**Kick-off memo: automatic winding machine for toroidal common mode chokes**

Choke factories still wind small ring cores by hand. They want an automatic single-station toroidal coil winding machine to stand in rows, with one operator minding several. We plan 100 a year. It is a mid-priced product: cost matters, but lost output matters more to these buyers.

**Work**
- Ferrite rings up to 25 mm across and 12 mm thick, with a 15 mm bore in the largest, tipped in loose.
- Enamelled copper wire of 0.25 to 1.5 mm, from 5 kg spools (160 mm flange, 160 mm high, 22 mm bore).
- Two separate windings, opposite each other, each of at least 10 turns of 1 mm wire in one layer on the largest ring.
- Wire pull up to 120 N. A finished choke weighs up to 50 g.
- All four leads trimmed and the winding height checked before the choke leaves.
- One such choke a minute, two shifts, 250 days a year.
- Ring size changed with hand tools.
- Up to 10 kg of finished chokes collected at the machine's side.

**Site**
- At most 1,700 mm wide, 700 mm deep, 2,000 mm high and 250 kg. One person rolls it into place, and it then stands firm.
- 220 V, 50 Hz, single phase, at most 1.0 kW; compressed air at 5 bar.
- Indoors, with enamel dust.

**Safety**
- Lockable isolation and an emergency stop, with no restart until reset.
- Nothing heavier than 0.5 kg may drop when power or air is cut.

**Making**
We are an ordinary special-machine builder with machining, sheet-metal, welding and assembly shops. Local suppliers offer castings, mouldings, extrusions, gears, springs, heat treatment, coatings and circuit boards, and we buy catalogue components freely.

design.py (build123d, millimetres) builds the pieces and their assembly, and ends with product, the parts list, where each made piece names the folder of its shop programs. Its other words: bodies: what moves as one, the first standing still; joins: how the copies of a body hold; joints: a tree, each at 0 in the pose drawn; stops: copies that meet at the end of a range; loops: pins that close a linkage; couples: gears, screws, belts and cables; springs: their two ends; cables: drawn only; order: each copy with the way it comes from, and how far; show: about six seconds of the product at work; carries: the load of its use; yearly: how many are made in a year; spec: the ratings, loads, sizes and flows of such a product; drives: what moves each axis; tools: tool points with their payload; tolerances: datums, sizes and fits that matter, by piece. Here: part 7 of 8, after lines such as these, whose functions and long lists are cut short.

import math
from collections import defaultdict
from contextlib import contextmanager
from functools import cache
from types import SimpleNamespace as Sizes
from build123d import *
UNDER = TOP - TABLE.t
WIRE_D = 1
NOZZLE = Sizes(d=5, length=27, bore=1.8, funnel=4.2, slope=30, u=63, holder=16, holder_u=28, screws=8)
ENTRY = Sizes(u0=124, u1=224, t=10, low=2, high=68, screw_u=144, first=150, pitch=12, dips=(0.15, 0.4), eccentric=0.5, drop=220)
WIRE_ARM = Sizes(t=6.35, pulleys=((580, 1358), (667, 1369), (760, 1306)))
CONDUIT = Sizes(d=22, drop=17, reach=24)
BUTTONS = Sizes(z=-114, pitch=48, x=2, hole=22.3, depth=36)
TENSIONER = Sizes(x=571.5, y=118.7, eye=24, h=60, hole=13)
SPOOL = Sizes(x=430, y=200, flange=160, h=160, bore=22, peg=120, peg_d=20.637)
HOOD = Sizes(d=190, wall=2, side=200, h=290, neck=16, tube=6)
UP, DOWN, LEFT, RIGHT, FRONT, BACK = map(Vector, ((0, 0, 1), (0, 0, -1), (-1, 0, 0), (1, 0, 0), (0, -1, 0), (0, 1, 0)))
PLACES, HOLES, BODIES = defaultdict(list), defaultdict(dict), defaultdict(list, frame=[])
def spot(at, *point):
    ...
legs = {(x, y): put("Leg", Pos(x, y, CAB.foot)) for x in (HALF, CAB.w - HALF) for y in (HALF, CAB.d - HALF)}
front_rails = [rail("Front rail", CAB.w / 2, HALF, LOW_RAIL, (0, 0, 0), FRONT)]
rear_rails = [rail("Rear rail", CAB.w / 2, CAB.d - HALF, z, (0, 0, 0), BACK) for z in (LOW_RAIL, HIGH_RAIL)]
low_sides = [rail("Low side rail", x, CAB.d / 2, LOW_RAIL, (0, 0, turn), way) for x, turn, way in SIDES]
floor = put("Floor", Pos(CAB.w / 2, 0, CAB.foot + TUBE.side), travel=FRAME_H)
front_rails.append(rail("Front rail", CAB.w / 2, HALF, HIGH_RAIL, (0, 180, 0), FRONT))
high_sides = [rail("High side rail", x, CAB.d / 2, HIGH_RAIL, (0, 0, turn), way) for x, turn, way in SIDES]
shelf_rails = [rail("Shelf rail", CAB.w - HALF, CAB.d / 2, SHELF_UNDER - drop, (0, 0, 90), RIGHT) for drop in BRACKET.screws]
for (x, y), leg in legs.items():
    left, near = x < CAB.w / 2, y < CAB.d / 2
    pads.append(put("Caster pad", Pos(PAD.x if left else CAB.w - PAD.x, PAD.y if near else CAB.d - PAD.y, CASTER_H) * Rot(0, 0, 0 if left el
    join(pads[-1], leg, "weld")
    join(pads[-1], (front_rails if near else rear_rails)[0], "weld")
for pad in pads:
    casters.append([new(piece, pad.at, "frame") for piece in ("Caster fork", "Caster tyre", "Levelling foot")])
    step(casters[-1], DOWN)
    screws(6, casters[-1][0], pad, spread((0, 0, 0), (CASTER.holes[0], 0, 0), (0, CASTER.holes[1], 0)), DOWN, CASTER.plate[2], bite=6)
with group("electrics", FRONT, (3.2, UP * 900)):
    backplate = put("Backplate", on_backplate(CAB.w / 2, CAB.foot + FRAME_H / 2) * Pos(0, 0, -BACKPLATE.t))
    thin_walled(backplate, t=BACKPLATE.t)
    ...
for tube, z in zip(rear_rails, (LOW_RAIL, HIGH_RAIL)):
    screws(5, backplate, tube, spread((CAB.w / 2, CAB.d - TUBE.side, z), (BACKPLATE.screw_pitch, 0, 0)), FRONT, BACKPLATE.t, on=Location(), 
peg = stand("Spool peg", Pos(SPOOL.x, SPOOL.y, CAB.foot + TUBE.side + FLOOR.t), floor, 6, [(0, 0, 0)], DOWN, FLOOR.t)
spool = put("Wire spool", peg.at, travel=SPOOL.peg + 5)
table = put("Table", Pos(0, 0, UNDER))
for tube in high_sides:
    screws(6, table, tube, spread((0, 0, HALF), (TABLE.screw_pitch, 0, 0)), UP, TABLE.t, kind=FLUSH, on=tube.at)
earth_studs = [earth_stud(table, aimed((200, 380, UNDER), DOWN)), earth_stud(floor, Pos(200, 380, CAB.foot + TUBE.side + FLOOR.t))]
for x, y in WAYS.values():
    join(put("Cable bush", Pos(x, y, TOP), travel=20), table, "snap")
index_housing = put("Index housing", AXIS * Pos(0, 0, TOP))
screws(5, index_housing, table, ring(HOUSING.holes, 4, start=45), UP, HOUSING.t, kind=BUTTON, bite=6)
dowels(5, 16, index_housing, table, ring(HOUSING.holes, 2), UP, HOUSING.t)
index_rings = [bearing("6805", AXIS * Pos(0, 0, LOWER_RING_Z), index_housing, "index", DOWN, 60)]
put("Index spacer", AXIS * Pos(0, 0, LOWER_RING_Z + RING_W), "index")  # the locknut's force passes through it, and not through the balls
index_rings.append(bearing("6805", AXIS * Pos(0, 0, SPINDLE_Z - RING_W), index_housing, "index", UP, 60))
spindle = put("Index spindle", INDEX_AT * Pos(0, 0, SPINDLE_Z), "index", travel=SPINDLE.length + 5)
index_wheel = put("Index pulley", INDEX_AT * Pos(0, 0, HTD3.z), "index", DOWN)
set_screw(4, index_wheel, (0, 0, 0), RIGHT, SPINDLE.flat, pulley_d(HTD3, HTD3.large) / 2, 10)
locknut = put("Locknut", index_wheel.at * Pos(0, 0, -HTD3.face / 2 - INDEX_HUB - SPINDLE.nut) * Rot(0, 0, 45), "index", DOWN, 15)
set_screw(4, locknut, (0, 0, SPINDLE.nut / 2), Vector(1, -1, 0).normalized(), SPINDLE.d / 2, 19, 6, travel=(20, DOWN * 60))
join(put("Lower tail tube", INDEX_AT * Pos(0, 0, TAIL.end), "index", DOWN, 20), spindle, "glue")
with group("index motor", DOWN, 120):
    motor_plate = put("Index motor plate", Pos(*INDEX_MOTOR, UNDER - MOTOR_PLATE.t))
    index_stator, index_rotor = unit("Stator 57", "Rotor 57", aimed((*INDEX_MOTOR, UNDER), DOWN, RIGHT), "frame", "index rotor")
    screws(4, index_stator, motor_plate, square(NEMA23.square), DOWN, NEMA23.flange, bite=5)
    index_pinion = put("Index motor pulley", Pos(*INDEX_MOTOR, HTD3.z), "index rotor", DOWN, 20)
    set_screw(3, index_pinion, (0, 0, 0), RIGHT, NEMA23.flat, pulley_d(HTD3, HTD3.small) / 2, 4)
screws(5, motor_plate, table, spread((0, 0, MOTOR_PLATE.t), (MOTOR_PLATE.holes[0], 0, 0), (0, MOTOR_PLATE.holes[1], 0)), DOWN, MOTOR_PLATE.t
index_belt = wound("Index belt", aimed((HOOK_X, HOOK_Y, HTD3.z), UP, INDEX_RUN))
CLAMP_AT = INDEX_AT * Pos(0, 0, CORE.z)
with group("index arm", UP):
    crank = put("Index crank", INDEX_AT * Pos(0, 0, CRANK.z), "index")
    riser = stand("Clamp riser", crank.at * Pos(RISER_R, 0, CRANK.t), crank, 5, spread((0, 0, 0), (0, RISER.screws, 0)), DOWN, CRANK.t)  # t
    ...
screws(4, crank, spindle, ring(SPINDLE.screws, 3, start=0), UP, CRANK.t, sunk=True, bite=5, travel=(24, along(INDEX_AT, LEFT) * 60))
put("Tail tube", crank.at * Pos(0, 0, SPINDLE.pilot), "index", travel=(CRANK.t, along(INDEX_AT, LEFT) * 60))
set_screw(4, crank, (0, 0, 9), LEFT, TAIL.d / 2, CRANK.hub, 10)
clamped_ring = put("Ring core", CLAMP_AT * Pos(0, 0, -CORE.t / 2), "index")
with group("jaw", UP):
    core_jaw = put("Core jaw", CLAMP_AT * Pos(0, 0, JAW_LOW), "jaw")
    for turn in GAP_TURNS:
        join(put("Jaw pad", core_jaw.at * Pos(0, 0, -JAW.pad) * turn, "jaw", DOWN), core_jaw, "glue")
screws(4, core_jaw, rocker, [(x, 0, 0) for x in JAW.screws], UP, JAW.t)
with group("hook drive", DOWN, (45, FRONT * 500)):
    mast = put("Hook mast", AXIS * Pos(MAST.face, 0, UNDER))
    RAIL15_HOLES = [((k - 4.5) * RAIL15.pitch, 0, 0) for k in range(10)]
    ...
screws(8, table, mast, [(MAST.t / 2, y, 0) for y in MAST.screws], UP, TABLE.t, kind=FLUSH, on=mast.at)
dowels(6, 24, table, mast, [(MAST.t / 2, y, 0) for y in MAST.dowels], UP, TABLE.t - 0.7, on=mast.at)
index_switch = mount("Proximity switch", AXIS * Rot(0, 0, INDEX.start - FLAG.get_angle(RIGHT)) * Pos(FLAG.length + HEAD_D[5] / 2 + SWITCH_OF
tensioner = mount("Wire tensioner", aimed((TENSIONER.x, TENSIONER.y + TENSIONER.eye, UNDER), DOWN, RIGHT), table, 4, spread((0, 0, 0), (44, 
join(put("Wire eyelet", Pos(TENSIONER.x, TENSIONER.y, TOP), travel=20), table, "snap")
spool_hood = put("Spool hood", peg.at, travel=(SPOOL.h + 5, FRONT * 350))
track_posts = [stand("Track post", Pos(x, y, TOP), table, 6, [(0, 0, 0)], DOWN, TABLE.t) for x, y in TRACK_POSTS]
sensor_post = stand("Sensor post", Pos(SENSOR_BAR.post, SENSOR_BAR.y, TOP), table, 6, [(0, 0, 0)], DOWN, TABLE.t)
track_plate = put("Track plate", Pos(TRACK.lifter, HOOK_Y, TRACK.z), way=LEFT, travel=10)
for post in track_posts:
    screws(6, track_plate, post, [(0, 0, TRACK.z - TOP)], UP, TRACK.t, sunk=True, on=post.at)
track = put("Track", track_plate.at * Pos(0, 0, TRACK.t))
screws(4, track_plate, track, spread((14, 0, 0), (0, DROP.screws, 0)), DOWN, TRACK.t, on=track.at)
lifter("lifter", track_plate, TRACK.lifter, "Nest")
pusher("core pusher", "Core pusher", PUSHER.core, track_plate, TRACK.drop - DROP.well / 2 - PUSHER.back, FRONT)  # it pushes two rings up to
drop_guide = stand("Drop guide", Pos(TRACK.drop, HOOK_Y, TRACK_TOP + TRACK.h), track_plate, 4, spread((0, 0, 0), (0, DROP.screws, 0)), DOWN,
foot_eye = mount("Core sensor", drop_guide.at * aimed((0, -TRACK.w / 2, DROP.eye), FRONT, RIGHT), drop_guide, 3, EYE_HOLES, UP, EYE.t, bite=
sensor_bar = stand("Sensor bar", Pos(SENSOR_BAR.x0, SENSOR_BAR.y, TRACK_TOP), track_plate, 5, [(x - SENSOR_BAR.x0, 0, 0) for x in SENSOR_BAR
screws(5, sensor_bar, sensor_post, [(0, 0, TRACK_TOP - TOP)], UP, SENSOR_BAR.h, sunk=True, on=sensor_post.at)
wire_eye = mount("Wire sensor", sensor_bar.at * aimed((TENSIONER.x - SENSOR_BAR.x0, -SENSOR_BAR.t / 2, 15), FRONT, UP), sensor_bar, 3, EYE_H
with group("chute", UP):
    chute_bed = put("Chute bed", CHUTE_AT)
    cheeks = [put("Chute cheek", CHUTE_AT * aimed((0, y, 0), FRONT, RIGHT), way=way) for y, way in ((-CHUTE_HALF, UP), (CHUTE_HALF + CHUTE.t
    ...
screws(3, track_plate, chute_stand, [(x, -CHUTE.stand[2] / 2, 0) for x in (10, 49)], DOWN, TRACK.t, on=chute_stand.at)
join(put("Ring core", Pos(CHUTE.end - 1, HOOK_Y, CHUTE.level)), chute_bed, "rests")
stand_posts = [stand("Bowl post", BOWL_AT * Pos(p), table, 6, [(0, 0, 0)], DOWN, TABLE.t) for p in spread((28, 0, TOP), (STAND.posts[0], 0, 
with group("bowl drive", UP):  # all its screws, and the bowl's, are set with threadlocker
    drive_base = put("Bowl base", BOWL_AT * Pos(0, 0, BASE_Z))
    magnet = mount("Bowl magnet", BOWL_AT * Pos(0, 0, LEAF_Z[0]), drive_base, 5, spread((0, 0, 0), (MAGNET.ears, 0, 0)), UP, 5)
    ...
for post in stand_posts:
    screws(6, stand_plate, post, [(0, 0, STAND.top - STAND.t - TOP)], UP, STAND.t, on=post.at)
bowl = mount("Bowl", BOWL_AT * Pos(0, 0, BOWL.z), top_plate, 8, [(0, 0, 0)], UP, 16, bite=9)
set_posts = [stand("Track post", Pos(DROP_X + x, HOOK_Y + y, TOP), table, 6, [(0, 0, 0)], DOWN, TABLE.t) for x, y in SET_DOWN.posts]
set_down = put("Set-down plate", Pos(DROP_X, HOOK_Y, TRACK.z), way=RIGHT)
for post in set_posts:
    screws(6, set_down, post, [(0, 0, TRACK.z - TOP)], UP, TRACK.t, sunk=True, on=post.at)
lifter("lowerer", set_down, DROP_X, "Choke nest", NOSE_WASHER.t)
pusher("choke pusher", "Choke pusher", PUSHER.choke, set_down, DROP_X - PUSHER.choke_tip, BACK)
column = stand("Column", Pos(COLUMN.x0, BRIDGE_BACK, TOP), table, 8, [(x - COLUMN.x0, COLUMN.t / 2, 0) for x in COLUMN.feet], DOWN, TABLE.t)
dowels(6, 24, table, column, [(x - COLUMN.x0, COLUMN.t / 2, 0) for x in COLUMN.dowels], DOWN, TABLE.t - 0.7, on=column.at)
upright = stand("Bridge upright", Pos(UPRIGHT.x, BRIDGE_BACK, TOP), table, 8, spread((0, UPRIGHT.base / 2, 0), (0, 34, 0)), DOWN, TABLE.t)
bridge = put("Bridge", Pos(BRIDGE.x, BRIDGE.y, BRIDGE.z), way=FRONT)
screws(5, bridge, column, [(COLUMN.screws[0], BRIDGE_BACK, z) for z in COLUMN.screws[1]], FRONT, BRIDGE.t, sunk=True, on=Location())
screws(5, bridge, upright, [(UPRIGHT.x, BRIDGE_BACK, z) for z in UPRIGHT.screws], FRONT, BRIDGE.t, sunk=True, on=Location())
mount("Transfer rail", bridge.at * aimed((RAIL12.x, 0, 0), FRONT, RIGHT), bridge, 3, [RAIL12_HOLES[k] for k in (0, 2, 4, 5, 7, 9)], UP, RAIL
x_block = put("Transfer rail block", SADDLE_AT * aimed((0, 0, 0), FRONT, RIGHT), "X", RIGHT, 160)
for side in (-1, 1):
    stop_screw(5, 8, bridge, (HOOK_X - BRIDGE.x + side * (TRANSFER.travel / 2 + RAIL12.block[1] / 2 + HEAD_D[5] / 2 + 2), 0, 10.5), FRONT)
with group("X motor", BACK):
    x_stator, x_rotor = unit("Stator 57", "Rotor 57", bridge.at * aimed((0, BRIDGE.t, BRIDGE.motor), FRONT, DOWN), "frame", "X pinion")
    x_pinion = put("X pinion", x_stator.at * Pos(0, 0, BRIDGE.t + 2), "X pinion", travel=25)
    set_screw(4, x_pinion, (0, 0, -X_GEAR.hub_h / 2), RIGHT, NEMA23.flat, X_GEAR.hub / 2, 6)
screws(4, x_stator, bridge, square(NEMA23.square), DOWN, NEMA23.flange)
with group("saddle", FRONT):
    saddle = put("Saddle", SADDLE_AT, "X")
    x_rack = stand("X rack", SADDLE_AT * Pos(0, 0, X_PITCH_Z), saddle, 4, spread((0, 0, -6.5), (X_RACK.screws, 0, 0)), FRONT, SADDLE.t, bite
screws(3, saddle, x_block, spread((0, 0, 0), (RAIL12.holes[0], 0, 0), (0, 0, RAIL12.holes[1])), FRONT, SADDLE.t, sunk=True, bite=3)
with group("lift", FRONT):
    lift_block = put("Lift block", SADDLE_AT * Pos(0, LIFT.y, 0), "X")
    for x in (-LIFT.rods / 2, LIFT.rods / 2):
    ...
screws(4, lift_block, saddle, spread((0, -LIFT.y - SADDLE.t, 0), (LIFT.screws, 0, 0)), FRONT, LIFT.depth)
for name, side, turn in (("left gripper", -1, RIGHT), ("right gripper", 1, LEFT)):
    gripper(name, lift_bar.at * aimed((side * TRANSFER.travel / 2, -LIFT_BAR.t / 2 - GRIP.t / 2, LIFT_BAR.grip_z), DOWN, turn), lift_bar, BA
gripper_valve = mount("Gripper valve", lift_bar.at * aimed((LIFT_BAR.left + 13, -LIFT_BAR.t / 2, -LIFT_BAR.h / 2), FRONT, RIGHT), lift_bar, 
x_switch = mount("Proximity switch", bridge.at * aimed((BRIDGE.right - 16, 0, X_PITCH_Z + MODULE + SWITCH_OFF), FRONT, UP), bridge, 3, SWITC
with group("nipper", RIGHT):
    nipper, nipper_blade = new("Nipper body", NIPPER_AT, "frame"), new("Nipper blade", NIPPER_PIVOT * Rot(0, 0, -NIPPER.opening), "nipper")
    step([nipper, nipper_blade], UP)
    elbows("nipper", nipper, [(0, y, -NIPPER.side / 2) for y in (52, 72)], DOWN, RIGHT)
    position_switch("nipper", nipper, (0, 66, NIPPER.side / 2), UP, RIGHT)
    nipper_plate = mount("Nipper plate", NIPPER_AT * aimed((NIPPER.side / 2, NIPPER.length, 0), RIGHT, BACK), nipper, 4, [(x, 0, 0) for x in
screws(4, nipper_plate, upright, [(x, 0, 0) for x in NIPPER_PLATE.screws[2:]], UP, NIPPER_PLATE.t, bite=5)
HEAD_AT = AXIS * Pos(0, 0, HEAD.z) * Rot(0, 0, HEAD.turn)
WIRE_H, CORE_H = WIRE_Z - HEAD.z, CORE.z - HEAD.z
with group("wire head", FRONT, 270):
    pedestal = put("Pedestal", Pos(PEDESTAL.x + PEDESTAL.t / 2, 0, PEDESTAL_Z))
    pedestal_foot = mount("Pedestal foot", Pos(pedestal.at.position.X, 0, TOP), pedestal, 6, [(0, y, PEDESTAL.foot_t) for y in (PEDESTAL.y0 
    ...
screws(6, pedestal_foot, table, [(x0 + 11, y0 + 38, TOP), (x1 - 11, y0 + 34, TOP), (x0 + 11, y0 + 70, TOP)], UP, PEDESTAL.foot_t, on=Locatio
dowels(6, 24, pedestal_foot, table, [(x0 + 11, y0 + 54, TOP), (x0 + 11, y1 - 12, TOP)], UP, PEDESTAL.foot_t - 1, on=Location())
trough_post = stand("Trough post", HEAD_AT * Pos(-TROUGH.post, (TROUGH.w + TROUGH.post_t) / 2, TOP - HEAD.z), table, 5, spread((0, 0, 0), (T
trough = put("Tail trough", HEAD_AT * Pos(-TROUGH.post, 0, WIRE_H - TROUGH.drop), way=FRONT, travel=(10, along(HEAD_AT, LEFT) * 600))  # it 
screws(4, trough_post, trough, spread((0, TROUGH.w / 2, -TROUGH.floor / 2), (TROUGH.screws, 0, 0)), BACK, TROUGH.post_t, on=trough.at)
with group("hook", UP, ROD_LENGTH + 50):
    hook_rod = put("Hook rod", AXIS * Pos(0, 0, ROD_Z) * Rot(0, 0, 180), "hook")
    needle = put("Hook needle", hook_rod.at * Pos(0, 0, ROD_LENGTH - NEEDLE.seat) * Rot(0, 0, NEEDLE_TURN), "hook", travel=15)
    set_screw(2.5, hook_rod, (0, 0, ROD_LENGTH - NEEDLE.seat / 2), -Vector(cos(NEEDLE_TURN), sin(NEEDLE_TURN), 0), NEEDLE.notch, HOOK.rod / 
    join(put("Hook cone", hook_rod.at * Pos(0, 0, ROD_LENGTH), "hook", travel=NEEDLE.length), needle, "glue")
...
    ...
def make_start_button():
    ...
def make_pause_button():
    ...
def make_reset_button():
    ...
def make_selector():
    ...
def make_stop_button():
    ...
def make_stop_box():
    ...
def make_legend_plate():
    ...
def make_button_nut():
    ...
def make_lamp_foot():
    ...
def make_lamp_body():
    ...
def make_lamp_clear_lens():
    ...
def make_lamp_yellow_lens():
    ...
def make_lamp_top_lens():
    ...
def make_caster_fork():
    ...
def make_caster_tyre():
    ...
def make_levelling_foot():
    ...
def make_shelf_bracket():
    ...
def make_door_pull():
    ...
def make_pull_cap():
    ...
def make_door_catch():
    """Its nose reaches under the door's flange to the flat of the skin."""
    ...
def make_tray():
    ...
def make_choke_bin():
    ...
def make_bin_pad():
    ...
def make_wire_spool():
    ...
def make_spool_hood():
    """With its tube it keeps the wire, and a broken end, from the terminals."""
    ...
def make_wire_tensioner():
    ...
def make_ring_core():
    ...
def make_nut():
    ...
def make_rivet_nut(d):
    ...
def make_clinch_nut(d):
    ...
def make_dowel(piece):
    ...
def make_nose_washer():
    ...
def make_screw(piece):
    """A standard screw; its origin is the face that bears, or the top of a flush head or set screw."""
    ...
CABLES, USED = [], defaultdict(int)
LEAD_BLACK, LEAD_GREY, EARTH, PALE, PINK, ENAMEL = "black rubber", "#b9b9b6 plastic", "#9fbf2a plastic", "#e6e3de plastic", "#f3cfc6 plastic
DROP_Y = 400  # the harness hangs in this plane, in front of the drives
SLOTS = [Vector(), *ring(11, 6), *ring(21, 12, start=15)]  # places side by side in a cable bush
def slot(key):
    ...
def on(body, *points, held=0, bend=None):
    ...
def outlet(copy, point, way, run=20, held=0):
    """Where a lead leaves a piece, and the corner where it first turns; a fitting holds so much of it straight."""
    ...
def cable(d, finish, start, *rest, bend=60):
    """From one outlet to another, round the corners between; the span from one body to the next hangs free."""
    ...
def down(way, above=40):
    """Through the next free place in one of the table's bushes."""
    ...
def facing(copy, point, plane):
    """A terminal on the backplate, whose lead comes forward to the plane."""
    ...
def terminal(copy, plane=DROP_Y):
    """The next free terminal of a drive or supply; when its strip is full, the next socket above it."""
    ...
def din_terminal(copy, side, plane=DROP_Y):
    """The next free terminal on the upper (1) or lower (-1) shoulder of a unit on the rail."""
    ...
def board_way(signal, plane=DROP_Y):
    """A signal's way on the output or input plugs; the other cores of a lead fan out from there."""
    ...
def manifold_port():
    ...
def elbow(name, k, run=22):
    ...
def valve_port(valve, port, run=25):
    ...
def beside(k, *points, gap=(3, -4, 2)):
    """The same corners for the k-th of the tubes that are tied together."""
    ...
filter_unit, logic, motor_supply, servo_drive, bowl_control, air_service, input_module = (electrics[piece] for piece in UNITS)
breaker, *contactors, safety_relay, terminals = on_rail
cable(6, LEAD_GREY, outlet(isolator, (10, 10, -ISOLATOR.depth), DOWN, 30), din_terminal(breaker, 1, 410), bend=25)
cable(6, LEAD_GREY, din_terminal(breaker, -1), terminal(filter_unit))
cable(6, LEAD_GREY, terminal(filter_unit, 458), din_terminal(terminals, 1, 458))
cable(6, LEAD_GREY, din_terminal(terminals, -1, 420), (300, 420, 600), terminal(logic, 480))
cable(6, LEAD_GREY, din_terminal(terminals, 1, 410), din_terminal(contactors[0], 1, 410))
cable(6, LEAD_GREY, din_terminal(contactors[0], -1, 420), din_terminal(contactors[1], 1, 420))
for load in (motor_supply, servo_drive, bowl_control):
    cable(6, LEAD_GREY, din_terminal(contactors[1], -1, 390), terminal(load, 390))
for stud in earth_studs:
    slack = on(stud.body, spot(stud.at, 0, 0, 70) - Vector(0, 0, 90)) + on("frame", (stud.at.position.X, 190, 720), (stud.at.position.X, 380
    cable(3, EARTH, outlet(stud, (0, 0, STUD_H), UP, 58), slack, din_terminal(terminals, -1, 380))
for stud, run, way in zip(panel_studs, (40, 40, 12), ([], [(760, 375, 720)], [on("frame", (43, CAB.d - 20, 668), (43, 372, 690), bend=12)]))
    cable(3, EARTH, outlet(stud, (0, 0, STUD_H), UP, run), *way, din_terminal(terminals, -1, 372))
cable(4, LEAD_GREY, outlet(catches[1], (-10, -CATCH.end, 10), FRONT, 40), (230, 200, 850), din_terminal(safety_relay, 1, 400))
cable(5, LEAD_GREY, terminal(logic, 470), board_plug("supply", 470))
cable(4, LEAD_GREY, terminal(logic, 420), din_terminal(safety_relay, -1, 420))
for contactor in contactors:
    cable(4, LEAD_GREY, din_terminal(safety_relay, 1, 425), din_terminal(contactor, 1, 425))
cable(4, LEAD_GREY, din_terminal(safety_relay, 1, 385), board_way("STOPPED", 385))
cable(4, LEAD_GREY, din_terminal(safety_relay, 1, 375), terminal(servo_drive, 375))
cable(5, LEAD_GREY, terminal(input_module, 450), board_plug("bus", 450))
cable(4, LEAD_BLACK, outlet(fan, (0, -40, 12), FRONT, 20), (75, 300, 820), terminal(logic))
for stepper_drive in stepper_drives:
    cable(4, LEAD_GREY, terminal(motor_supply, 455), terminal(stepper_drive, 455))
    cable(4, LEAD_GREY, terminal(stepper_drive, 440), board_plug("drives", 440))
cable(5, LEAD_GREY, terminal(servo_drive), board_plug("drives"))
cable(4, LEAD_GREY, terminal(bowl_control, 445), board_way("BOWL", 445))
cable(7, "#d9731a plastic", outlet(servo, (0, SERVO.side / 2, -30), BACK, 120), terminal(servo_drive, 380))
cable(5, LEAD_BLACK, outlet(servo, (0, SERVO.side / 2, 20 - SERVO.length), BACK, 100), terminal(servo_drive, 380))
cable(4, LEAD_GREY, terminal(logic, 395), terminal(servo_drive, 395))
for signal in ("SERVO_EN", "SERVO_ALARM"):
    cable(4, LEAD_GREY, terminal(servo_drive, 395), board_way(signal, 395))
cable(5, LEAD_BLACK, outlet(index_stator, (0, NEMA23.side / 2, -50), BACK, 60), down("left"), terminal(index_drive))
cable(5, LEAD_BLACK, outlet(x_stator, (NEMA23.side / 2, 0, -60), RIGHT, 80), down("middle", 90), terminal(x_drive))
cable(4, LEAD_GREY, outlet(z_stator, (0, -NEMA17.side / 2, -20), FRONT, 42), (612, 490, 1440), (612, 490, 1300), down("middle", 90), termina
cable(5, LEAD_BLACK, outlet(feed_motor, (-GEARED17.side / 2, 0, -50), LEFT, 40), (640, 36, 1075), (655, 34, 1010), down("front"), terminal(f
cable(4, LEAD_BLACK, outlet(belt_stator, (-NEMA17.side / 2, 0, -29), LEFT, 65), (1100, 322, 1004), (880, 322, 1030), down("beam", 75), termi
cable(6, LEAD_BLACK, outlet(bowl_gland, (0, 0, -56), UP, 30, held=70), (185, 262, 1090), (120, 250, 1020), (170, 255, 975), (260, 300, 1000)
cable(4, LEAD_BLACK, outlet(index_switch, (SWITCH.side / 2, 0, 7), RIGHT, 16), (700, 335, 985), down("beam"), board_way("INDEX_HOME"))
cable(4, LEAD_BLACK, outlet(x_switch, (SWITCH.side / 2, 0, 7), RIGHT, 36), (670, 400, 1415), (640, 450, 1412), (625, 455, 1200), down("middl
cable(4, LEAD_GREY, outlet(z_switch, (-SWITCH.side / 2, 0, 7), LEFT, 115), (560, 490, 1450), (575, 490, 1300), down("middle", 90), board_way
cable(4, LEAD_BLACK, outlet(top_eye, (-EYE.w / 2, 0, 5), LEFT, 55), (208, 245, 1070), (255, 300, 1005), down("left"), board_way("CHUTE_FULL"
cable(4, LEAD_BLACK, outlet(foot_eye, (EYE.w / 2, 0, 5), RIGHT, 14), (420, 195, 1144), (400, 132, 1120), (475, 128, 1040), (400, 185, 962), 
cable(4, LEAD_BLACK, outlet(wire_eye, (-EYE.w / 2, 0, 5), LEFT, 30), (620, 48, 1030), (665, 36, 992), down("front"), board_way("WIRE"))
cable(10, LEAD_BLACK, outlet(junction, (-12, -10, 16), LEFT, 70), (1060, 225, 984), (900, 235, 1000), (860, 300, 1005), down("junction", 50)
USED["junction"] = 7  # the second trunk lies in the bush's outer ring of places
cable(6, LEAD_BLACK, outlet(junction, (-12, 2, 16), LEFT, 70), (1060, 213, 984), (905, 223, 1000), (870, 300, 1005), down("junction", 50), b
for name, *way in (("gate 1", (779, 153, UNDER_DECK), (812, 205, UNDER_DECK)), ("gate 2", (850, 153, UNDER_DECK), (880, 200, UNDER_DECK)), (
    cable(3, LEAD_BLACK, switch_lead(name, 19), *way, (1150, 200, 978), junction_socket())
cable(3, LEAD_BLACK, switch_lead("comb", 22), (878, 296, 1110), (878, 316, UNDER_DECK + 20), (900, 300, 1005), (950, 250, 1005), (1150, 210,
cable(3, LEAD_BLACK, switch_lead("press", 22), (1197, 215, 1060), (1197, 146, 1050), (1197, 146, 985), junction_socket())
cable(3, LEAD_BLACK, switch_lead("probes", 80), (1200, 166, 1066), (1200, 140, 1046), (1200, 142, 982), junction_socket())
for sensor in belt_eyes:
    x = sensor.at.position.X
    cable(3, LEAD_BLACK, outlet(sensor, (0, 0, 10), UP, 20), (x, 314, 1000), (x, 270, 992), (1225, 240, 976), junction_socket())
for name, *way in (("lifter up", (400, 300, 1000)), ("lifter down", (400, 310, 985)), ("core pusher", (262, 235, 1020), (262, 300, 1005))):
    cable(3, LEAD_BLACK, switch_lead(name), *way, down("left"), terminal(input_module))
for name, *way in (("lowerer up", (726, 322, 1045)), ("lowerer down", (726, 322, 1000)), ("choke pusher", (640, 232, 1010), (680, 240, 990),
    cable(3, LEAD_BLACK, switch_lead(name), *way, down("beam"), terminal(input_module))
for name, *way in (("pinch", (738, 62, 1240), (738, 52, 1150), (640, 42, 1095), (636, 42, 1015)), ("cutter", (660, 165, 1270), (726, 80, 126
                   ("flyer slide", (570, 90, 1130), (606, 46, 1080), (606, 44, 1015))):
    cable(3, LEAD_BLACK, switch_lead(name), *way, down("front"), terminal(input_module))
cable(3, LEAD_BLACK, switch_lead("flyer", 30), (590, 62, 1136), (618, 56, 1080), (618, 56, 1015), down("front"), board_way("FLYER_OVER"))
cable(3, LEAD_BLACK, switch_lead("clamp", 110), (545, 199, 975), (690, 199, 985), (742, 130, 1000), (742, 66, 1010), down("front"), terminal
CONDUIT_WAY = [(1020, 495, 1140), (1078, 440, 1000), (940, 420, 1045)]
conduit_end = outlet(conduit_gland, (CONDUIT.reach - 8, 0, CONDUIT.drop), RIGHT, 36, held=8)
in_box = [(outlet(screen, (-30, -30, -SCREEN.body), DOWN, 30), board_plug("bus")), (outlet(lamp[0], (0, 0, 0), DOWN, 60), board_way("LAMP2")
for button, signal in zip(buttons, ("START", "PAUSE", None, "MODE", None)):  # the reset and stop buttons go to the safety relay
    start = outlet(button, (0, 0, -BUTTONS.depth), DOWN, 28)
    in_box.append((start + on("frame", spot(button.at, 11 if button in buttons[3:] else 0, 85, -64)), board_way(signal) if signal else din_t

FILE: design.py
for start, end in in_box:
    shift = SLOTS[USED["screen"]] * 0.75
    bore = [spot(conduit_gland.at, *(shift + p)) for p in ((0, -14, -112), (0, -14, -52), (0, 0, -16), (0, 0, CONDUIT.drop))]
    cable(4, LEAD_GREY, start, on("frame", *bore, bend=13), conduit_end[1].point, *CONDUIT_WAY, down("screen", 90), end, bend=150)
cable(4, LEAD_GREY, outlet(front_stop, (0, 0, -BUTTONS.depth), DOWN, 150), (250, 190, 800), din_terminal(safety_relay, -1))

# ---- Air supply and valves
cable(8, "#3d7fd6 plastic", outlet(air_inlet, (0, 0, 10), DOWN, 26, held=24), (39, 440, 330), (38, 440, 270), outlet(air_service, (-60, 20, 28), LEFT, 32), bend=26)
cable(8, "#3d7fd6 plastic", outlet(air_service, (60, 20, 14), RIGHT, 40), outlet(manifold, (-MANIFOLD_W / 2, 18, 12), LEFT, 40))
cable(7, LEAD_GREY, outlet(manifold, (MANIFOLD_W / 2, 18, 12), RIGHT, 100), (644, 420, 330), board_way("LOWERER", 420))
cable(4, LEAD_GREY, facing(air_service, (45, 30, 50), 410), din_terminal(safety_relay, -1, 410))
cable(4, LEAD_GREY, facing(air_service, (30, 30, 50), 385), terminal(input_module, 405))


def air_main():
    return facing(air_service, (10 + 10 * slot("air"), 10, 50), DROP_Y)


cable(6, PALE, outlet(regulator, (18, 0, 17), RIGHT, 36), (728, 66, 1030), down("front"), air_main())
cable(4, PALE, outlet(regulator, (0, 15, 17), BACK, 22), (712, 122, 1090), valve_port(clamp_valve, "air"))
cable(4, LEAD_BLACK, valve_port(clamp_valve, "coil", 50), (738, 70, 1020), down("front"), board_way("CLAMP"))
cable(5, PINK, outlet(gripper_valve, (-6, 16, 9), BACK, 24), on("Z", (522, 262, 1340), (522, 268, 1545)), (772, 385, 1545), (764, 385, 1380), (735, 385, 1300), down("beam", 120), air_main(), bend=125)
cable(4, PINK, outlet(gripper_valve, (4, 16, 9), BACK, 16), on("Z", (527, 266, 1330), (527, 272, 1535)), (690, 370, 1545), (560, 465, 1390), down("middle", 90), board_way("GRIP_R"), bend=110)
cable(3, PINK, outlet(gripper_valve, (0, 16, 14), BACK, 20), on("Z", (525, 260, 1335), (525, 266, 1530)), (680, 370, 1540), (555, 465, 1390), down("middle", 90), terminal(input_module), bend=110)
BUNDLE = [(1090, 112, 938), (935, 110, 975), (890, 110, 1005)]  # the tubes that are tied along the beam
cable(6, PALE, outlet(divider, (0, -68, 12), FRONT, 30), *BUNDLE[1:], down("right", 60), air_main())
cable(6, PALE, valve_port(beam_valve, "air", 40), (1045, 122, 965), outlet(divider, (-21, -58, 12), LEFT, 28))
cable(6, PALE, valve_port(rear_valve, "air", 115), outlet(divider, (21, -58, 12), RIGHT, 30))
cable(4, LEAD_BLACK, valve_port(beam_valve, "coil", 30), (960, 141, 1010), (1000, 186, 1010), outlet(junction, (-12, 14, 14), LEFT, 60))
cable(4, LEAD_BLACK, valve_port(rear_valve, "coil", 100), outlet(junction, (6, -24, 16), FRONT, 50))

# ---- Two tubes to each air unit
HEAD_FRONT = [(732, 58, 1150), (630, 48, 1095), (630, 46, 1015)]
for k in (0, 1):
    cable(4, PALE, elbow("pinch", k, 34), beside(k, *HEAD_FRONT), down("front"), manifold_port())
for k in (0, 1):
    lift = elbow("cutter", k, 12.5)
    cable(4, PALE, lift, lift[1].point + Vector(0, 0, 36), beside(k + 2, (672, 165, 1262), (722, 88, 1258), *HEAD_FRONT), down("front"), manifold_port())
for k in (0, 1):
    cable(4, PALE, elbow("flyer", k, 52), beside(k, (600, 62, 1136), (622, 52, 1080), (622, 52, 1015)), down("front"), manifold_port())
for k in (0, 1):
    cable(4, PALE, elbow("flyer slide", k, 18), beside(k, (596, 80, 1130), (612, 46, 1080), (612, 44, 1015)), down("front"), manifold_port())
for k in (0, 1):
    cable(4, LEAD_BLACK, elbow("lifter", k, 30), (350, 325, 1010), down("left"), manifold_port())
for k in (0, 1):
    cable(4, LEAD_BLACK, elbow("core pusher", k), beside(k, (450, 300, 1060), (450, 318, 975)), down("left"), manifold_port(), bend=45)
for k in (0, 1):
    cable(4, PALE, elbow("lowerer", k, 14), (724, 330, 1060 - 70 * k), down("beam"), manifold_port())
for k in (0, 1):
    cable(4, PALE, elbow("choke pusher", k, 16), beside(k, (702, 283, 1138), (735, 335, 1130)), down("beam"), manifold_port())
for k in (0, 1):
    cable(4, PALE, elbow("nipper", k, 22), beside(k, (738, 340, 1140)), down("beam"), manifold_port())
for k in (0, 1):
    cable(4, PALE, elbow("gate 1", k, 26 - 6 * k), beside(k, (838, 128, 1070)), down("right"), manifold_port())
for k in (0, 1):
    cable(4, PALE, elbow("gate 2", k, 20), beside(k, (905, 135, 1060), (925 + 35 * k, 112, 980), BUNDLE[2]), down("right", 55), manifold_port())
for k in (0, 1):
    cable(4, PALE, elbow("press", k, 105 - 75 * k), beside(k, (1152, 180, 1322), (1136, 133, 1230), (1150, 126, 975), *BUNDLE), down("right", 55), manifold_port())
for k, loop in enumerate((((1250, 215, 1235), (1210, 205, 1282), (1192, 135, 1282), (1188, 128, 985)), ((1262, 215, 1300), (1296, 150, 1300), (1296, 128, 1150), (1246, 122, 1000)))):
    cable(4, PALE, elbow("probes", k, 20 + 12 * k), beside(k, *loop, *BUNDLE), down("right", 55), manifold_port())
for k in (0, 1):
    cable(4, PALE, elbow("former", k), valve_port(beam_valve, k, 45))
    cable(4, PALE, elbow("comb", k, 16), beside(k, (772, 262, 1150), (775, 335, 1130), (900, 372, 1030)), valve_port(rear_valve, k, 45))
    cable(4, LEAD_BLACK, elbow("clamp", k, 40 - 17 * k), on("index", *(spot(CLAMP_AT, 76 + 6 * k, 24, z) for z in (-175, -215))), beside(k, (545, 205, 975), (678, 205, 985)), valve_port(clamp_valve, k, 45))
    for name, x, y, run in (("left gripper", -8, 11, 26), ("wrist", 8, 13, 32), ("right gripper", 8, 8, 20)):
        cable(4, PALE, elbow(name, k, run - 5), outlet(gripper_valve, (x, y - 2 * y * k, 18), UP, run))

# ---- The wire: from the spool through its hood, the guide tube and the tensioner, over the pulleys and through the rollers to the cutter
(x1, z1), (x2, z2), (x3, z3) = WIRE_ARM.pulleys
tube_way = [spot(spool_hood.at, 0, 0, HOOD.h + 60), (TENSIONER.x, TENSIONER.y, UNDER - TENSIONER.h - 60)]
cable(HOOD.tube, PALE, on("frame", spot(spool_hood.at, 0, 0, HOOD.h - 10), tube_way[0]), on("frame", (TENSIONER.x, TENSIONER.y, UNDER - TENSIONER.h + 10), tube_way[1]))
wire_way = [(TENSIONER.x, TENSIONER.y, z1 + ROOT - 1), (x2 + 3, TENSIONER.y, z2 + ROOT + 0.5), (x3 + ROOT, TENSIONER.y, z3 + 5)]
cable(WIRE_D, ENAMEL, outlet(spool, (SPOOL.flange / 2 - 12, 0, SPOOL.h - 40), RIGHT, 18), spot(spool.at, SPOOL.flange / 2 + 6, 0, SPOOL.h + 20), spot(spool.at, 0, 0, HOOD.h - 40), on("frame", *tube_way, bend=60),
      *wire_way, on("frame", spot(HEAD_AT, NOZZLE.u, 0, WIRE_H), spot(HEAD_AT, ENTRY.drop, 0, WIRE_H)), bend=ROOT)

if __name__ == "__main__":
    assembly = Compound(children=[
        *[place * make_leg() for place in PLACES["Leg"]],  # Leg
        *[place * make_front_rail() for place in PLACES["Front rail"]],  # Front rail
        *[place * make_rear_rail() for place in PLACES["Rear rail"]],  # Rear rail
        *[place * make_low_side_rail() for place in PLACES["Low side rail"]],  # Low side rail
        PLACES["Floor"][0] * make_floor(),  # Floor-1
        *[place * make_high_side_rail() for place in PLACES["High side rail"]],  # High side rail
        *[place * make_shelf_rail() for place in PLACES["Shelf rail"]],  # Shelf rail
        *[place * make_caster_pad() for place in PLACES["Caster pad"]],  # Caster pad
        *[place * make_caster_fork() for place in PLACES["Caster fork"]],  # Caster fork
        *[place * make_caster_tyre() for place in PLACES["Caster tyre"]],  # Caster tyre
        *[place * make_levelling_foot() for place in PLACES["Levelling foot"]],  # Levelling foot
        PLACES["Backplate"][0] * make_backplate(),  # Backplate-1
        PLACES["Mains filter"][0] * make_mains_filter(),  # Mains filter-1
        *[place * make_clinch_nut(4) for place in PLACES["Clinch nut M4"]],  # Clinch nut M4
        PLACES["Logic supply"][0] * make_logic_supply(),  # Logic supply-1
        PLACES["Stepper supply"][0] * make_stepper_supply(),  # Stepper supply-1
        PLACES["Servo drive"][0] * make_servo_drive(),  # Servo drive-1
        PLACES["Bowl controller"][0] * make_bowl_controller(),  # Bowl controller-1
        PLACES["Air service unit"][0] * make_air_service_unit(),  # Air service unit-1
        PLACES["Input module"][0] * make_input_module(),  # Input module-1
        *[place * make_stepper_drive() for place in PLACES["Stepper drive"]],  # Stepper drive
        PLACES["Valve manifold"][0] * make_valve_manifold(),  # Valve manifold-1
        PLACES["DIN rail"][0] * make_din_rail(),  # DIN rail-1
        PLACES["Breaker"][0] * make_breaker(),  # Breaker-1
        *[place * make_contactor() for place in PLACES["Contactor"]],  # Contactor
        PLACES["Safety relay"][0] * make_safety_relay(),  # Safety relay-1
        PLACES["Terminals"][0] * make_terminals(),  # Terminals-1
        *[place * make_standoff() for place in PLACES["Standoff"]],  # Standoff
        *[place * make_clinch_nut(3) for place in PLACES["Clinch nut M3"]],  # Clinch nut M3
        PLACES["Motion board"][0] * make_motion_board(),  # Motion board-1
        *[place * make_rivet_nut(5) for place in PLACES["Rivet nut M5"]],  # Rivet nut M5
        PLACES["Spool peg"][0] * make_spool_peg(),  # Spool peg-1
        PLACES["Wire spool"][0] * make_wire_spool(),  # Wire spool-1
        PLACES["Table"][0] * make_table(),  # Table-1
        *[place * make_rivet_nut(6) for place in PLACES["Rivet nut M6"]],  # Rivet nut M6
        *[place * make_earth_stud() for place in PLACES["Earth stud"]],  # Earth stud
        *[place * make_cable_bush() for place in PLACES["Cable bush"]],  # Cable bush
        PLACES["Index housing"][0] * make_index_housing(),  # Index housing-1
        *[place * make_ring("6805", False) for place in PLACES["Outer ring 6805"]],  # Outer ring 6805
        *[place * make_ring("6805", True) for place in PLACES["Inner ring 6805"]],  # Inner ring 6805
        PLACES["Index spacer"][0] * make_index_spacer(),  # Index spacer-1
        PLACES["Index spindle"][0] * make_index_spindle(),  # Index spindle-1
        PLACES["Index pulley"][0] * make_index_pulley(),  # Index pulley-1
        PLACES["Locknut"][0] * make_locknut(),  # Locknut-1
        PLACES["Lower tail tube"][0] * make_lower_tail_tube(),  # Lower tail tube-1
        PLACES["Index motor plate"][0] * make_index_motor_plate(),  # Index motor plate-1
        *[place * make_stator_57() for place in PLACES["Stator 57"]],  # Stator 57
        *[place * make_rotor_57() for place in PLACES["Rotor 57"]],  # Rotor 57
        PLACES["Index motor pulley"][0] * make_index_motor_pulley(),  # Index motor pulley-1
        PLACES["Index belt"][0] * make_index_belt(),  # Index belt-1
        PLACES["Index crank"][0] * make_index_crank(),  # Index crank-1
        PLACES["Clamp riser"][0] * make_clamp_riser(),  # Clamp riser-1
        PLACES["Clamp cylinder"][0] * make_clamp_cylinder(),  # Clamp cylinder-1
        PLACES["Clamp cylinder plate"][0] * make_clamp_cylinder_plate(),  # Clamp cylinder plate-1
        PLACES["Clamp clevis"][0] * make_clamp_clevis(),  # Clamp clevis-1
        *[place * make_air_elbow() for place in PLACES["Air elbow"]],  # Air elbow
        *[place * make_position_switch() for place in PLACES["Position switch"]],  # Position switch
        PLACES["Jaw rocker"][0] * make_jaw_rocker(),  # Jaw rocker-1
        PLACES["Anvil"][0] * make_anvil(),  # Anvil-1
        *[place * make_anvil_pad() for place in PLACES["Anvil pad"]],  # Anvil pad
        PLACES["Tail tube"][0] * make_tail_tube(),  # Tail tube-1
        *[place * make_ring_core() for place in PLACES["Ring core"]],  # Ring core
        PLACES["Core jaw"][0] * make_core_jaw(),  # Core jaw-1
        *[place * make_jaw_pad() for place in PLACES["Jaw pad"]],  # Jaw pad
        PLACES["Hook mast"][0] * make_hook_mast(),  # Hook mast-1
        PLACES["Hook rail"][0] * make_hook_rail(),  # Hook rail-1
        *[place * make_proximity_switch() for place in PLACES["Proximity switch"]],  # Proximity switch
        PLACES["Hook rail block"][0] * make_hook_rail_block(),  # Hook rail block-1
        PLACES["Hook carriage"][0] * make_hook_carriage(),  # Hook carriage-1
        PLACES["Rod holder"][0] * make_rod_holder(),  # Rod holder-1
        *[place * make_bearing_cartridge() for place in PLACES["Bearing cartridge"]],  # Bearing cartridge
        *[place * make_ring("6001", False) for place in PLACES["Outer ring 6001"]],  # Outer ring 6001
        *[place * make_ring("6001", True) for place in PLACES["Inner ring 6001"]],  # Inner ring 6001
        *[place * make_pulley_shaft() for place in PLACES["Pulley shaft"]],  # Pulley shaft
        *[place * make_key_4() for place in PLACES["Key 4"]],  # Key 4
        *[place * make_hook_pulley() for place in PLACES["Hook pulley"]],  # Hook pulley
        PLACES["Shaft collar"][0] * make_shaft_collar(),  # Shaft collar-1
        PLACES["Servo plate"][0] * make_servo_plate(),  # Servo plate-1
        PLACES["Servo stator"][0] * make_servo_stator(),  # Servo stator-1
        PLACES["Servo rotor"][0] * make_servo_rotor(),  # Servo rotor-1
        PLACES["Key 5"][0] * make_key_5(),  # Key 5-1
        PLACES["Servo pulley"][0] * make_servo_pulley(),  # Servo pulley-1
        PLACES["Reduction pulley"][0] * make_reduction_pulley(),  # Reduction pulley-1
        PLACES["Servo belt"][0] * make_servo_belt(),  # Servo belt-1
        PLACES["Hook belt"][0] * make_hook_belt(),  # Hook belt-1
        *[place * make_belt_clamp() for place in PLACES["Belt clamp"]],  # Belt clamp
        *[place * make_buffer_block() for place in PLACES["Buffer block"]],  # Buffer block
        *[place * make_hook_buffer() for place in PLACES["Hook buffer"]],  # Hook buffer
        PLACES["Wire tensioner"][0] * make_wire_tensioner(),  # Wire tensioner-1
        PLACES["Wire eyelet"][0] * make_wire_eyelet(),  # Wire eyelet-1
        PLACES["Spool hood"][0] * make_spool_hood(),  # Spool hood-1
        *[place * make_track_post() for place in PLACES["Track post"]],  # Track post
        PLACES["Sensor post"][0] * make_sensor_post(),  # Sensor post-1
        PLACES["Track plate"][0] * make_track_plate(),  # Track plate-1
        PLACES["Track"][0] * make_track(),  # Track-1
        *[place * make_pen_cylinder() for place in PLACES["Pen cylinder"]],  # Pen cylinder
        *[place * make_pen_cylinder_rod() for place in PLACES["Pen cylinder rod"]],  # Pen cylinder rod
        PLACES["Nest"][0] * make_nest(),  # Nest-1
        *[place * make_push_cylinder() for place in PLACES["Push cylinder"]],  # Push cylinder
        *[place * make_push_cylinder_plate() for place in PLACES["Push cylinder plate"]],  # Push cylinder plate
        PLACES["Core pusher"][0] * make_core_pusher(),  # Core pusher-1
        PLACES["Drop guide"][0] * make_drop_guide(),  # Drop guide-1
        *[place * make_core_sensor() for place in PLACES["Core sensor"]],  # Core sensor
        PLACES["Sensor bar"][0] * make_sensor_bar(),  # Sensor bar-1
        PLACES["Wire sensor"][0] * make_wire_sensor(),  # Wire sensor-1
        PLACES["Chute bed"][0] * make_chute_bed(),  # Chute bed-1
        *[place * make_chute_cheek() for place in PLACES["Chute cheek"]],  # Chute cheek
        PLACES["Chute stand"][0] * make_chute_stand(),  # Chute stand-1
        *[place * make_bowl_post() for place in PLACES["Bowl post"]],  # Bowl post
        PLACES["Bowl base"][0] * make_bowl_base(),  # Bowl base-1
        PLACES["Bowl magnet"][0] * make_bowl_magnet(),  # Bowl magnet-1

        PLACES["Bowl top plate"][0] * make_bowl_top_plate(),  # Bowl top plate-1
        PLACES["Armature"][0] * make_armature(),  # Armature-1
        *[place * make_leaf_spring() for place in PLACES["Leaf spring"]],  # Leaf spring
        *[place * make_spring_block() for place in PLACES["Spring block"]],  # Spring block
        *[place * make_spring_clamp() for place in PLACES["Spring clamp"]],  # Spring clamp
        PLACES["Bowl drive cover"][0] * make_bowl_drive_cover(),  # Bowl drive cover-1
        PLACES["Cover grommet"][0] * make_cover_grommet(),  # Cover grommet-1
        *[place * make_rubber_foot() for place in PLACES["Rubber foot"]],  # Rubber foot
        PLACES["Bowl stand"][0] * make_bowl_stand(),  # Bowl stand-1
        PLACES["Bowl"][0] * make_bowl(),  # Bowl-1
        PLACES["Set-down plate"][0] * make_set_down_plate(),  # Set-down plate-1
        PLACES["Nose washer"][0] * make_nose_washer(),  # Nose washer-1
        PLACES["Choke nest"][0] * make_choke_nest(),  # Choke nest-1
        PLACES["Choke pusher"][0] * make_choke_pusher(),  # Choke pusher-1
        PLACES["Column"][0] * make_column(),  # Column-1
        PLACES["Bridge upright"][0] * make_bridge_upright(),  # Bridge upright-1
        PLACES["Bridge"][0] * make_bridge(),  # Bridge-1
        PLACES["Transfer rail"][0] * make_transfer_rail(),  # Transfer rail-1
        PLACES["Transfer rail block"][0] * make_transfer_rail_block(),  # Transfer rail block-1
        PLACES["X pinion"][0] * make_x_pinion(),  # X pinion-1
        PLACES["Saddle"][0] * make_saddle(),  # Saddle-1
        PLACES["X rack"][0] * make_x_rack(),  # X rack-1
        PLACES["Lift block"][0] * make_lift_block(),  # Lift block-1
        *[place * make_ball_bushing() for place in PLACES["Ball bushing"]],  # Ball bushing
        PLACES["Lift bar"][0] * make_lift_bar(),  # Lift bar-1
        PLACES["Spring rod"][0] * make_spring_rod(),  # Spring rod-1
        PLACES["Lift rod"][0] * make_lift_rod(),  # Lift rod-1
        PLACES["Z rack"][0] * make_z_rack(),  # Z rack-1
        PLACES["Lift spring"][0] * make_lift_spring(),  # Lift spring-1
        PLACES["Spring seat"][0] * make_spring_seat(),  # Spring seat-1
        PLACES["Lift motor plate"][0] * make_lift_motor_plate(),  # Lift motor plate-1
        *[place * make_stator_42() for place in PLACES["Stator 42"]],  # Stator 42
        *[place * make_rotor_42() for place in PLACES["Rotor 42"]],  # Rotor 42
        PLACES["Z pinion"][0] * make_z_pinion(),  # Z pinion-1
        PLACES["Gripper body"][0] * make_gripper_body(),  # Gripper body-1
        *[place * make_gripper_jaw() for place in PLACES["Gripper jaw"]],  # Gripper jaw
        *[place * make_gripper_finger() for place in PLACES["Gripper finger"]],  # Gripper finger
        PLACES["Wrist body"][0] * make_wrist_body(),  # Wrist body-1
        PLACES["Wrist head"][0] * make_wrist_head(),  # Wrist head-1
        *[place * make_wrist_jaw() for place in PLACES["Wrist jaw"]],  # Wrist jaw
        PLACES["Gripper valve"][0] * make_gripper_valve(),  # Gripper valve-1
        PLACES["Nipper body"][0] * make_nipper_body(),  # Nipper body-1
        PLACES["Nipper blade"][0] * make_nipper_blade(),  # Nipper blade-1
        PLACES["Nipper plate"][0] * make_nipper_plate(),  # Nipper plate-1
        PLACES["Pedestal"][0] * make_pedestal(),  # Pedestal-1
        PLACES["Pedestal foot"][0] * make_pedestal_foot(),  # Pedestal foot-1
        PLACES["Head plate"][0] * make_head_plate(),  # Head plate-1
        PLACES["Feed block"][0] * make_feed_block(),  # Feed block-1
        *[place * make_ring("688", False) for place in PLACES["Outer ring 688"]],  # Outer ring 688
        *[place * make_ring("688", True) for place in PLACES["Inner ring 688"]],  # Inner ring 688
        *[place * make_bearing_spacer() for place in PLACES["Bearing spacer"]],  # Bearing spacer
        PLACES["Lower feed shaft"][0] * make_lower_feed_shaft(),  # Lower feed shaft-1
        *[place * make_feed_roller() for place in PLACES["Feed roller"]],  # Feed roller
        *[place * make_feed_tyre() for place in PLACES["Feed tyre"]],  # Feed tyre
        *[place * make_feed_gear() for place in PLACES["Feed gear"]],  # Feed gear
        PLACES["Coupling"][0] * make_coupling(),  # Coupling-1
        PLACES["Pinch slide"][0] * make_pinch_slide(),  # Pinch slide-1
        PLACES["Pinch slide table"][0] * make_pinch_slide_table(),  # Pinch slide table-1
        PLACES["Pinch block"][0] * make_pinch_block(),  # Pinch block-1
        PLACES["Upper feed shaft"][0] * make_upper_feed_shaft(),  # Upper feed shaft-1
        PLACES["Feed motor mount"][0] * make_feed_motor_mount(),  # Feed motor mount-1
        PLACES["Feed gear motor"][0] * make_feed_gear_motor(),  # Feed gear motor-1
        PLACES["Feed motor shaft"][0] * make_feed_motor_shaft(),  # Feed motor shaft-1
        PLACES["Feed motor cap"][0] * make_feed_motor_cap(),  # Feed motor cap-1
        PLACES["Coupling cover"][0] * make_coupling_cover(),  # Coupling cover-1
        PLACES["Head wall"][0] * make_head_wall(),  # Head wall-1
        PLACES["Cutter cylinder"][0] * make_cutter_cylinder(),  # Cutter cylinder-1
        PLACES["Cutter cylinder plate"][0] * make_cutter_cylinder_plate(),  # Cutter cylinder plate-1
        PLACES["Blade"][0] * make_blade(),  # Blade-1
        PLACES["Flyer block"][0] * make_flyer_block(),  # Flyer block-1
        PLACES["Hook guide"][0] * make_hook_guide(),  # Hook guide-1
        PLACES["Flyer bush"][0] * make_flyer_bush(),  # Flyer bush-1
        *[place * make_air_slide() for place in PLACES["Air slide"]],  # Air slide
        *[place * make_air_slide_table() for place in PLACES["Air slide table"]],  # Air slide table
        PLACES["Flyer bracket"][0] * make_flyer_bracket(),  # Flyer bracket-1
        PLACES["Rotary actuator"][0] * make_rotary_actuator(),  # Rotary actuator-1
        PLACES["Rotary actuator shaft"][0] * make_rotary_actuator_shaft(),  # Rotary actuator shaft-1
        PLACES["Flyer shaft"][0] * make_flyer_shaft(),  # Flyer shaft-1
        PLACES["Flyer"][0] * make_flyer(),  # Flyer-1
        PLACES["Flyer pin"][0] * make_flyer_pin(),  # Flyer pin-1
        PLACES["Flyer roller"][0] * make_flyer_roller(),  # Flyer roller-1
        PLACES["Entry bar"][0] * make_entry_bar(),  # Entry bar-1
        *[place * make_guide_pulley() for place in PLACES["Guide pulley"]],  # Guide pulley
        *[place * make_straightening_roller() for place in PLACES["Straightening roller"]],  # Straightening roller
        PLACES["Wire guide"][0] * make_wire_guide(),  # Wire guide-1
        *[place * make_nozzle_holder() for place in PLACES["Nozzle holder"]],  # Nozzle holder
        *[place * make_wire_nozzle() for place in PLACES["Wire nozzle"]],  # Wire nozzle
        PLACES["Wire post"][0] * make_wire_post(),  # Wire post-1
        PLACES["Wire arm"][0] * make_wire_arm(),  # Wire arm-1
        PLACES["Pedestal web"][0] * make_pedestal_web(),  # Pedestal web-1
        PLACES["Clamp regulator"][0] * make_clamp_regulator(),  # Clamp regulator-1
        *[place * make_solenoid_valve() for place in PLACES["Solenoid valve"]],  # Solenoid valve
        PLACES["Trough post"][0] * make_trough_post(),  # Trough post-1
        PLACES["Tail trough"][0] * make_tail_trough(),  # Tail trough-1
        PLACES["Hook rod"][0] * make_hook_rod(),  # Hook rod-1
        PLACES["Hook needle"][0] * make_hook_needle(),  # Hook needle-1
        PLACES["Hook cone"][0] * make_hook_cone(),  # Hook cone-1
        PLACES["Beam base"][0] * make_beam_base(),  # Beam base-1
        PLACES["Beam deck"][0] * make_beam_deck(),  # Beam deck-1
        *[place * make_beam_post() for place in PLACES["Beam post"]],  # Beam post
        PLACES["Rear belt side"][0] * make_rear_belt_side(),  # Rear belt side-1
        PLACES["Belt bed"][0] * make_belt_bed(),  # Belt bed-1
        *[place * make_ring("686", False) for place in PLACES["Outer ring 686"]],  # Outer ring 686
        *[place * make_ring("686", True) for place in PLACES["Inner ring 686"]],  # Inner ring 686
        PLACES["Head roller"][0] * make_head_roller(),  # Head roller-1
        PLACES["Tail roller"][0] * make_tail_roller(),  # Tail roller-1
        PLACES["Conveyor belt"][0] * make_conveyor_belt(),  # Conveyor belt-1
        PLACES["Front belt side"][0] * make_front_belt_side(),  # Front belt side-1
        *[place * make_fibre_sensor() for place in PLACES["Fibre sensor"]],  # Fibre sensor
        *[place * make_compact_cylinder() for place in PLACES["Compact cylinder"]],  # Compact cylinder
        *[place * make_compact_cylinder_plate() for place in PLACES["Compact cylinder plate"]],  # Compact cylinder plate
        *[place * make_gate_finger() for place in PLACES["Gate finger"]],  # Gate finger
        PLACES["Former riser"][0] * make_former_riser(),  # Former riser-1
        PLACES["Former cylinder"][0] * make_former_cylinder(),  # Former cylinder-1
        PLACES["Former cylinder plate"][0] * make_former_cylinder_plate(),  # Former cylinder plate-1
        PLACES["Lead former"][0] * make_lead_former(),  # Lead former-1
        PLACES["Comb stand"][0] * make_comb_stand(),  # Comb stand-1
        PLACES["Lead comb"][0] * make_lead_comb(),  # Lead comb-1
        PLACES["Press stand"][0] * make_press_stand(),  # Press stand-1
        PLACES["Press arm"][0] * make_press_arm(),  # Press arm-1

        PLACES["Press cylinder"][0] * make_press_cylinder(),  # Press cylinder-1
        PLACES["Press cylinder rod"][0] * make_press_cylinder_rod(),  # Press cylinder rod-1
        PLACES["Press pad"][0] * make_press_pad(),  # Press pad-1
        PLACES["Probe stand"][0] * make_probe_stand(),  # Probe stand-1
        PLACES["Probe arm"][0] * make_probe_arm(),  # Probe arm-1
        *[place * make_test_probe() for place in PLACES["Test probe"]],  # Test probe
        PLACES["Winding tester"][0] * make_winding_tester(),  # Winding tester-1
        PLACES["Probe terminals"][0] * make_probe_terminals(),  # Probe terminals-1
        PLACES["Flow divider"][0] * make_flow_divider(),  # Flow divider-1
        PLACES["Discharge chute"][0] * make_discharge_chute(),  # Discharge chute-1
        PLACES["Chute foot"][0] * make_chute_foot(),  # Chute foot-1
        PLACES["Chute stop"][0] * make_chute_stop(),  # Chute stop-1
        PLACES["Sensor arm"][0] * make_sensor_arm(),  # Sensor arm-1
        PLACES["Sensor finger"][0] * make_sensor_finger(),  # Sensor finger-1
        PLACES["Junction box"][0] * make_junction_box(),  # Junction box-1
        PLACES["Valve plate"][0] * make_valve_plate(),  # Valve plate-1
        PLACES["Screen post"][0] * make_screen_post(),  # Screen post-1
        PLACES["Screen block"][0] * make_screen_block(),  # Screen block-1
        PLACES["Screen box"][0] * make_screen_box(),  # Screen box-1
        PLACES["Box stiffener"][0] * make_box_stiffener(),  # Box stiffener-1
        PLACES["Touch screen"][0] * make_touch_screen(),  # Touch screen-1
        PLACES["Screen glass"][0] * make_screen_glass(),  # Screen glass-1
        PLACES["Screen clamp"][0] * make_screen_clamp(),  # Screen clamp-1
        *[place * make_legend_plate() for place in PLACES["Legend plate"]],  # Legend plate
        PLACES["Start button"][0] * make_start_button(),  # Start button-1
        *[place * make_button_nut() for place in PLACES["Button nut"]],  # Button nut
        PLACES["Pause button"][0] * make_pause_button(),  # Pause button-1
        PLACES["Reset button"][0] * make_reset_button(),  # Reset button-1
        PLACES["Selector"][0] * make_selector(),  # Selector-1
        *[place * make_stop_button() for place in PLACES["Stop button"]],  # Stop button
        PLACES["Stop box"][0] * make_stop_box(),  # Stop box-1
        PLACES["Lamp foot"][0] * make_lamp_foot(),  # Lamp foot-1
        PLACES["Lamp body"][0] * make_lamp_body(),  # Lamp body-1
        PLACES["Lamp clear lens"][0] * make_lamp_clear_lens(),  # Lamp clear lens-1
        PLACES["Lamp yellow lens"][0] * make_lamp_yellow_lens(),  # Lamp yellow lens-1
        PLACES["Lamp top lens"][0] * make_lamp_top_lens(),  # Lamp top lens-1
        *[place * make_nut() for place in PLACES["Nut M4"]],  # Nut M4
        PLACES["Conduit gland"][0] * make_conduit_gland(),  # Conduit gland-1
        PLACES["Screen lid"][0] * make_screen_lid(),  # Screen lid-1
        *[place * make_door_catch() for place in PLACES["Door catch"]],  # Door catch
        *[place * make_rivet_nut(4) for place in PLACES["Rivet nut M4"]],  # Rivet nut M4
        PLACES["Left door"][0] * make_left_door(),  # Left door-1
        *[place * make_door_pull() for place in PLACES["Door pull"]],  # Door pull
        *[place * make_pull_cap() for place in PLACES["Pull cap"]],  # Pull cap
        *[place * make_door_pivot() for place in PLACES["Door pivot"]],  # Door pivot
        PLACES["Right door"][0] * make_right_door(),  # Right door-1
        PLACES["Slot hood"][0] * make_slot_hood(),  # Slot hood-1
        PLACES["Left panel"][0] * make_left_panel(),  # Left panel-1
        PLACES["Cabinet fan"][0] * make_cabinet_fan(),  # Cabinet fan-1
        PLACES["Mains gland"][0] * make_mains_gland(),  # Mains gland-1
        PLACES["Air inlet"][0] * make_air_inlet(),  # Air inlet-1
        *[place * make_gland_nut() for place in PLACES["Gland nut"]],  # Gland nut
        PLACES["Main switch"][0] * make_main_switch(),  # Main switch-1
        PLACES["Right panel"][0] * make_right_panel(),  # Right panel-1
        PLACES["Rear panel"][0] * make_rear_panel(),  # Rear panel-1
        *[place * make_shelf_bracket() for place in PLACES["Shelf bracket"]],  # Shelf bracket
        PLACES["Shelf"][0] * make_shelf(),  # Shelf-1
        PLACES["Tray"][0] * make_tray(),  # Tray-1
        PLACES["Choke bin"][0] * make_choke_bin(),  # Choke bin-1
        PLACES["Bin pad"][0] * make_bin_pad(),  # Bin pad-1
        PLACES["Dowel 3x14"][0] * make_dowel("Dowel 3x14"),  # Dowel 3x14-1
        *[place * make_dowel("Dowel 4x12") for place in PLACES["Dowel 4x12"]],  # Dowel 4x12
        PLACES["Dowel 4x16"][0] * make_dowel("Dowel 4x16"),  # Dowel 4x16-1
        *[place * make_dowel("Dowel 4x20") for place in PLACES["Dowel 4x20"]],  # Dowel 4x20
        PLACES["Dowel 4x26"][0] * make_dowel("Dowel 4x26"),  # Dowel 4x26-1
        *[place * make_dowel("Dowel 5x16") for place in PLACES["Dowel 5x16"]],  # Dowel 5x16
        *[place * make_dowel("Dowel 6x24") for place in PLACES["Dowel 6x24"]],  # Dowel 6x24
        *[place * make_screw("Cap screw M3x6") for place in PLACES["Cap screw M3x6"]],  # Cap screw M3x6
        *[place * make_screw("Cap screw M3x8") for place in PLACES["Cap screw M3x8"]],  # Cap screw M3x8
        *[place * make_screw("Cap screw M3x10") for place in PLACES["Cap screw M3x10"]],  # Cap screw M3x10
        *[place * make_screw("Cap screw M3x12") for place in PLACES["Cap screw M3x12"]],  # Cap screw M3x12
        *[place * make_screw("Cap screw M3x16") for place in PLACES["Cap screw M3x16"]],  # Cap screw M3x16
        *[place * make_screw("Cap screw M3x20") for place in PLACES["Cap screw M3x20"]],  # Cap screw M3x20
        *[place * make_screw("Cap screw M3x25") for place in PLACES["Cap screw M3x25"]],  # Cap screw M3x25
        *[place * make_screw("Cap screw M3x30") for place in PLACES["Cap screw M3x30"]],  # Cap screw M3x30
        *[place * make_screw("Cap screw M3x40") for place in PLACES["Cap screw M3x40"]],  # Cap screw M3x40
        PLACES["Cap screw M4x6"][0] * make_screw("Cap screw M4x6"),  # Cap screw M4x6-1
        *[place * make_screw("Cap screw M4x8") for place in PLACES["Cap screw M4x8"]],  # Cap screw M4x8
        *[place * make_screw("Cap screw M4x10") for place in PLACES["Cap screw M4x10"]],  # Cap screw M4x10
        *[place * make_screw("Cap screw M4x12") for place in PLACES["Cap screw M4x12"]],  # Cap screw M4x12
        *[place * make_screw("Cap screw M4x16") for place in PLACES["Cap screw M4x16"]],  # Cap screw M4x16
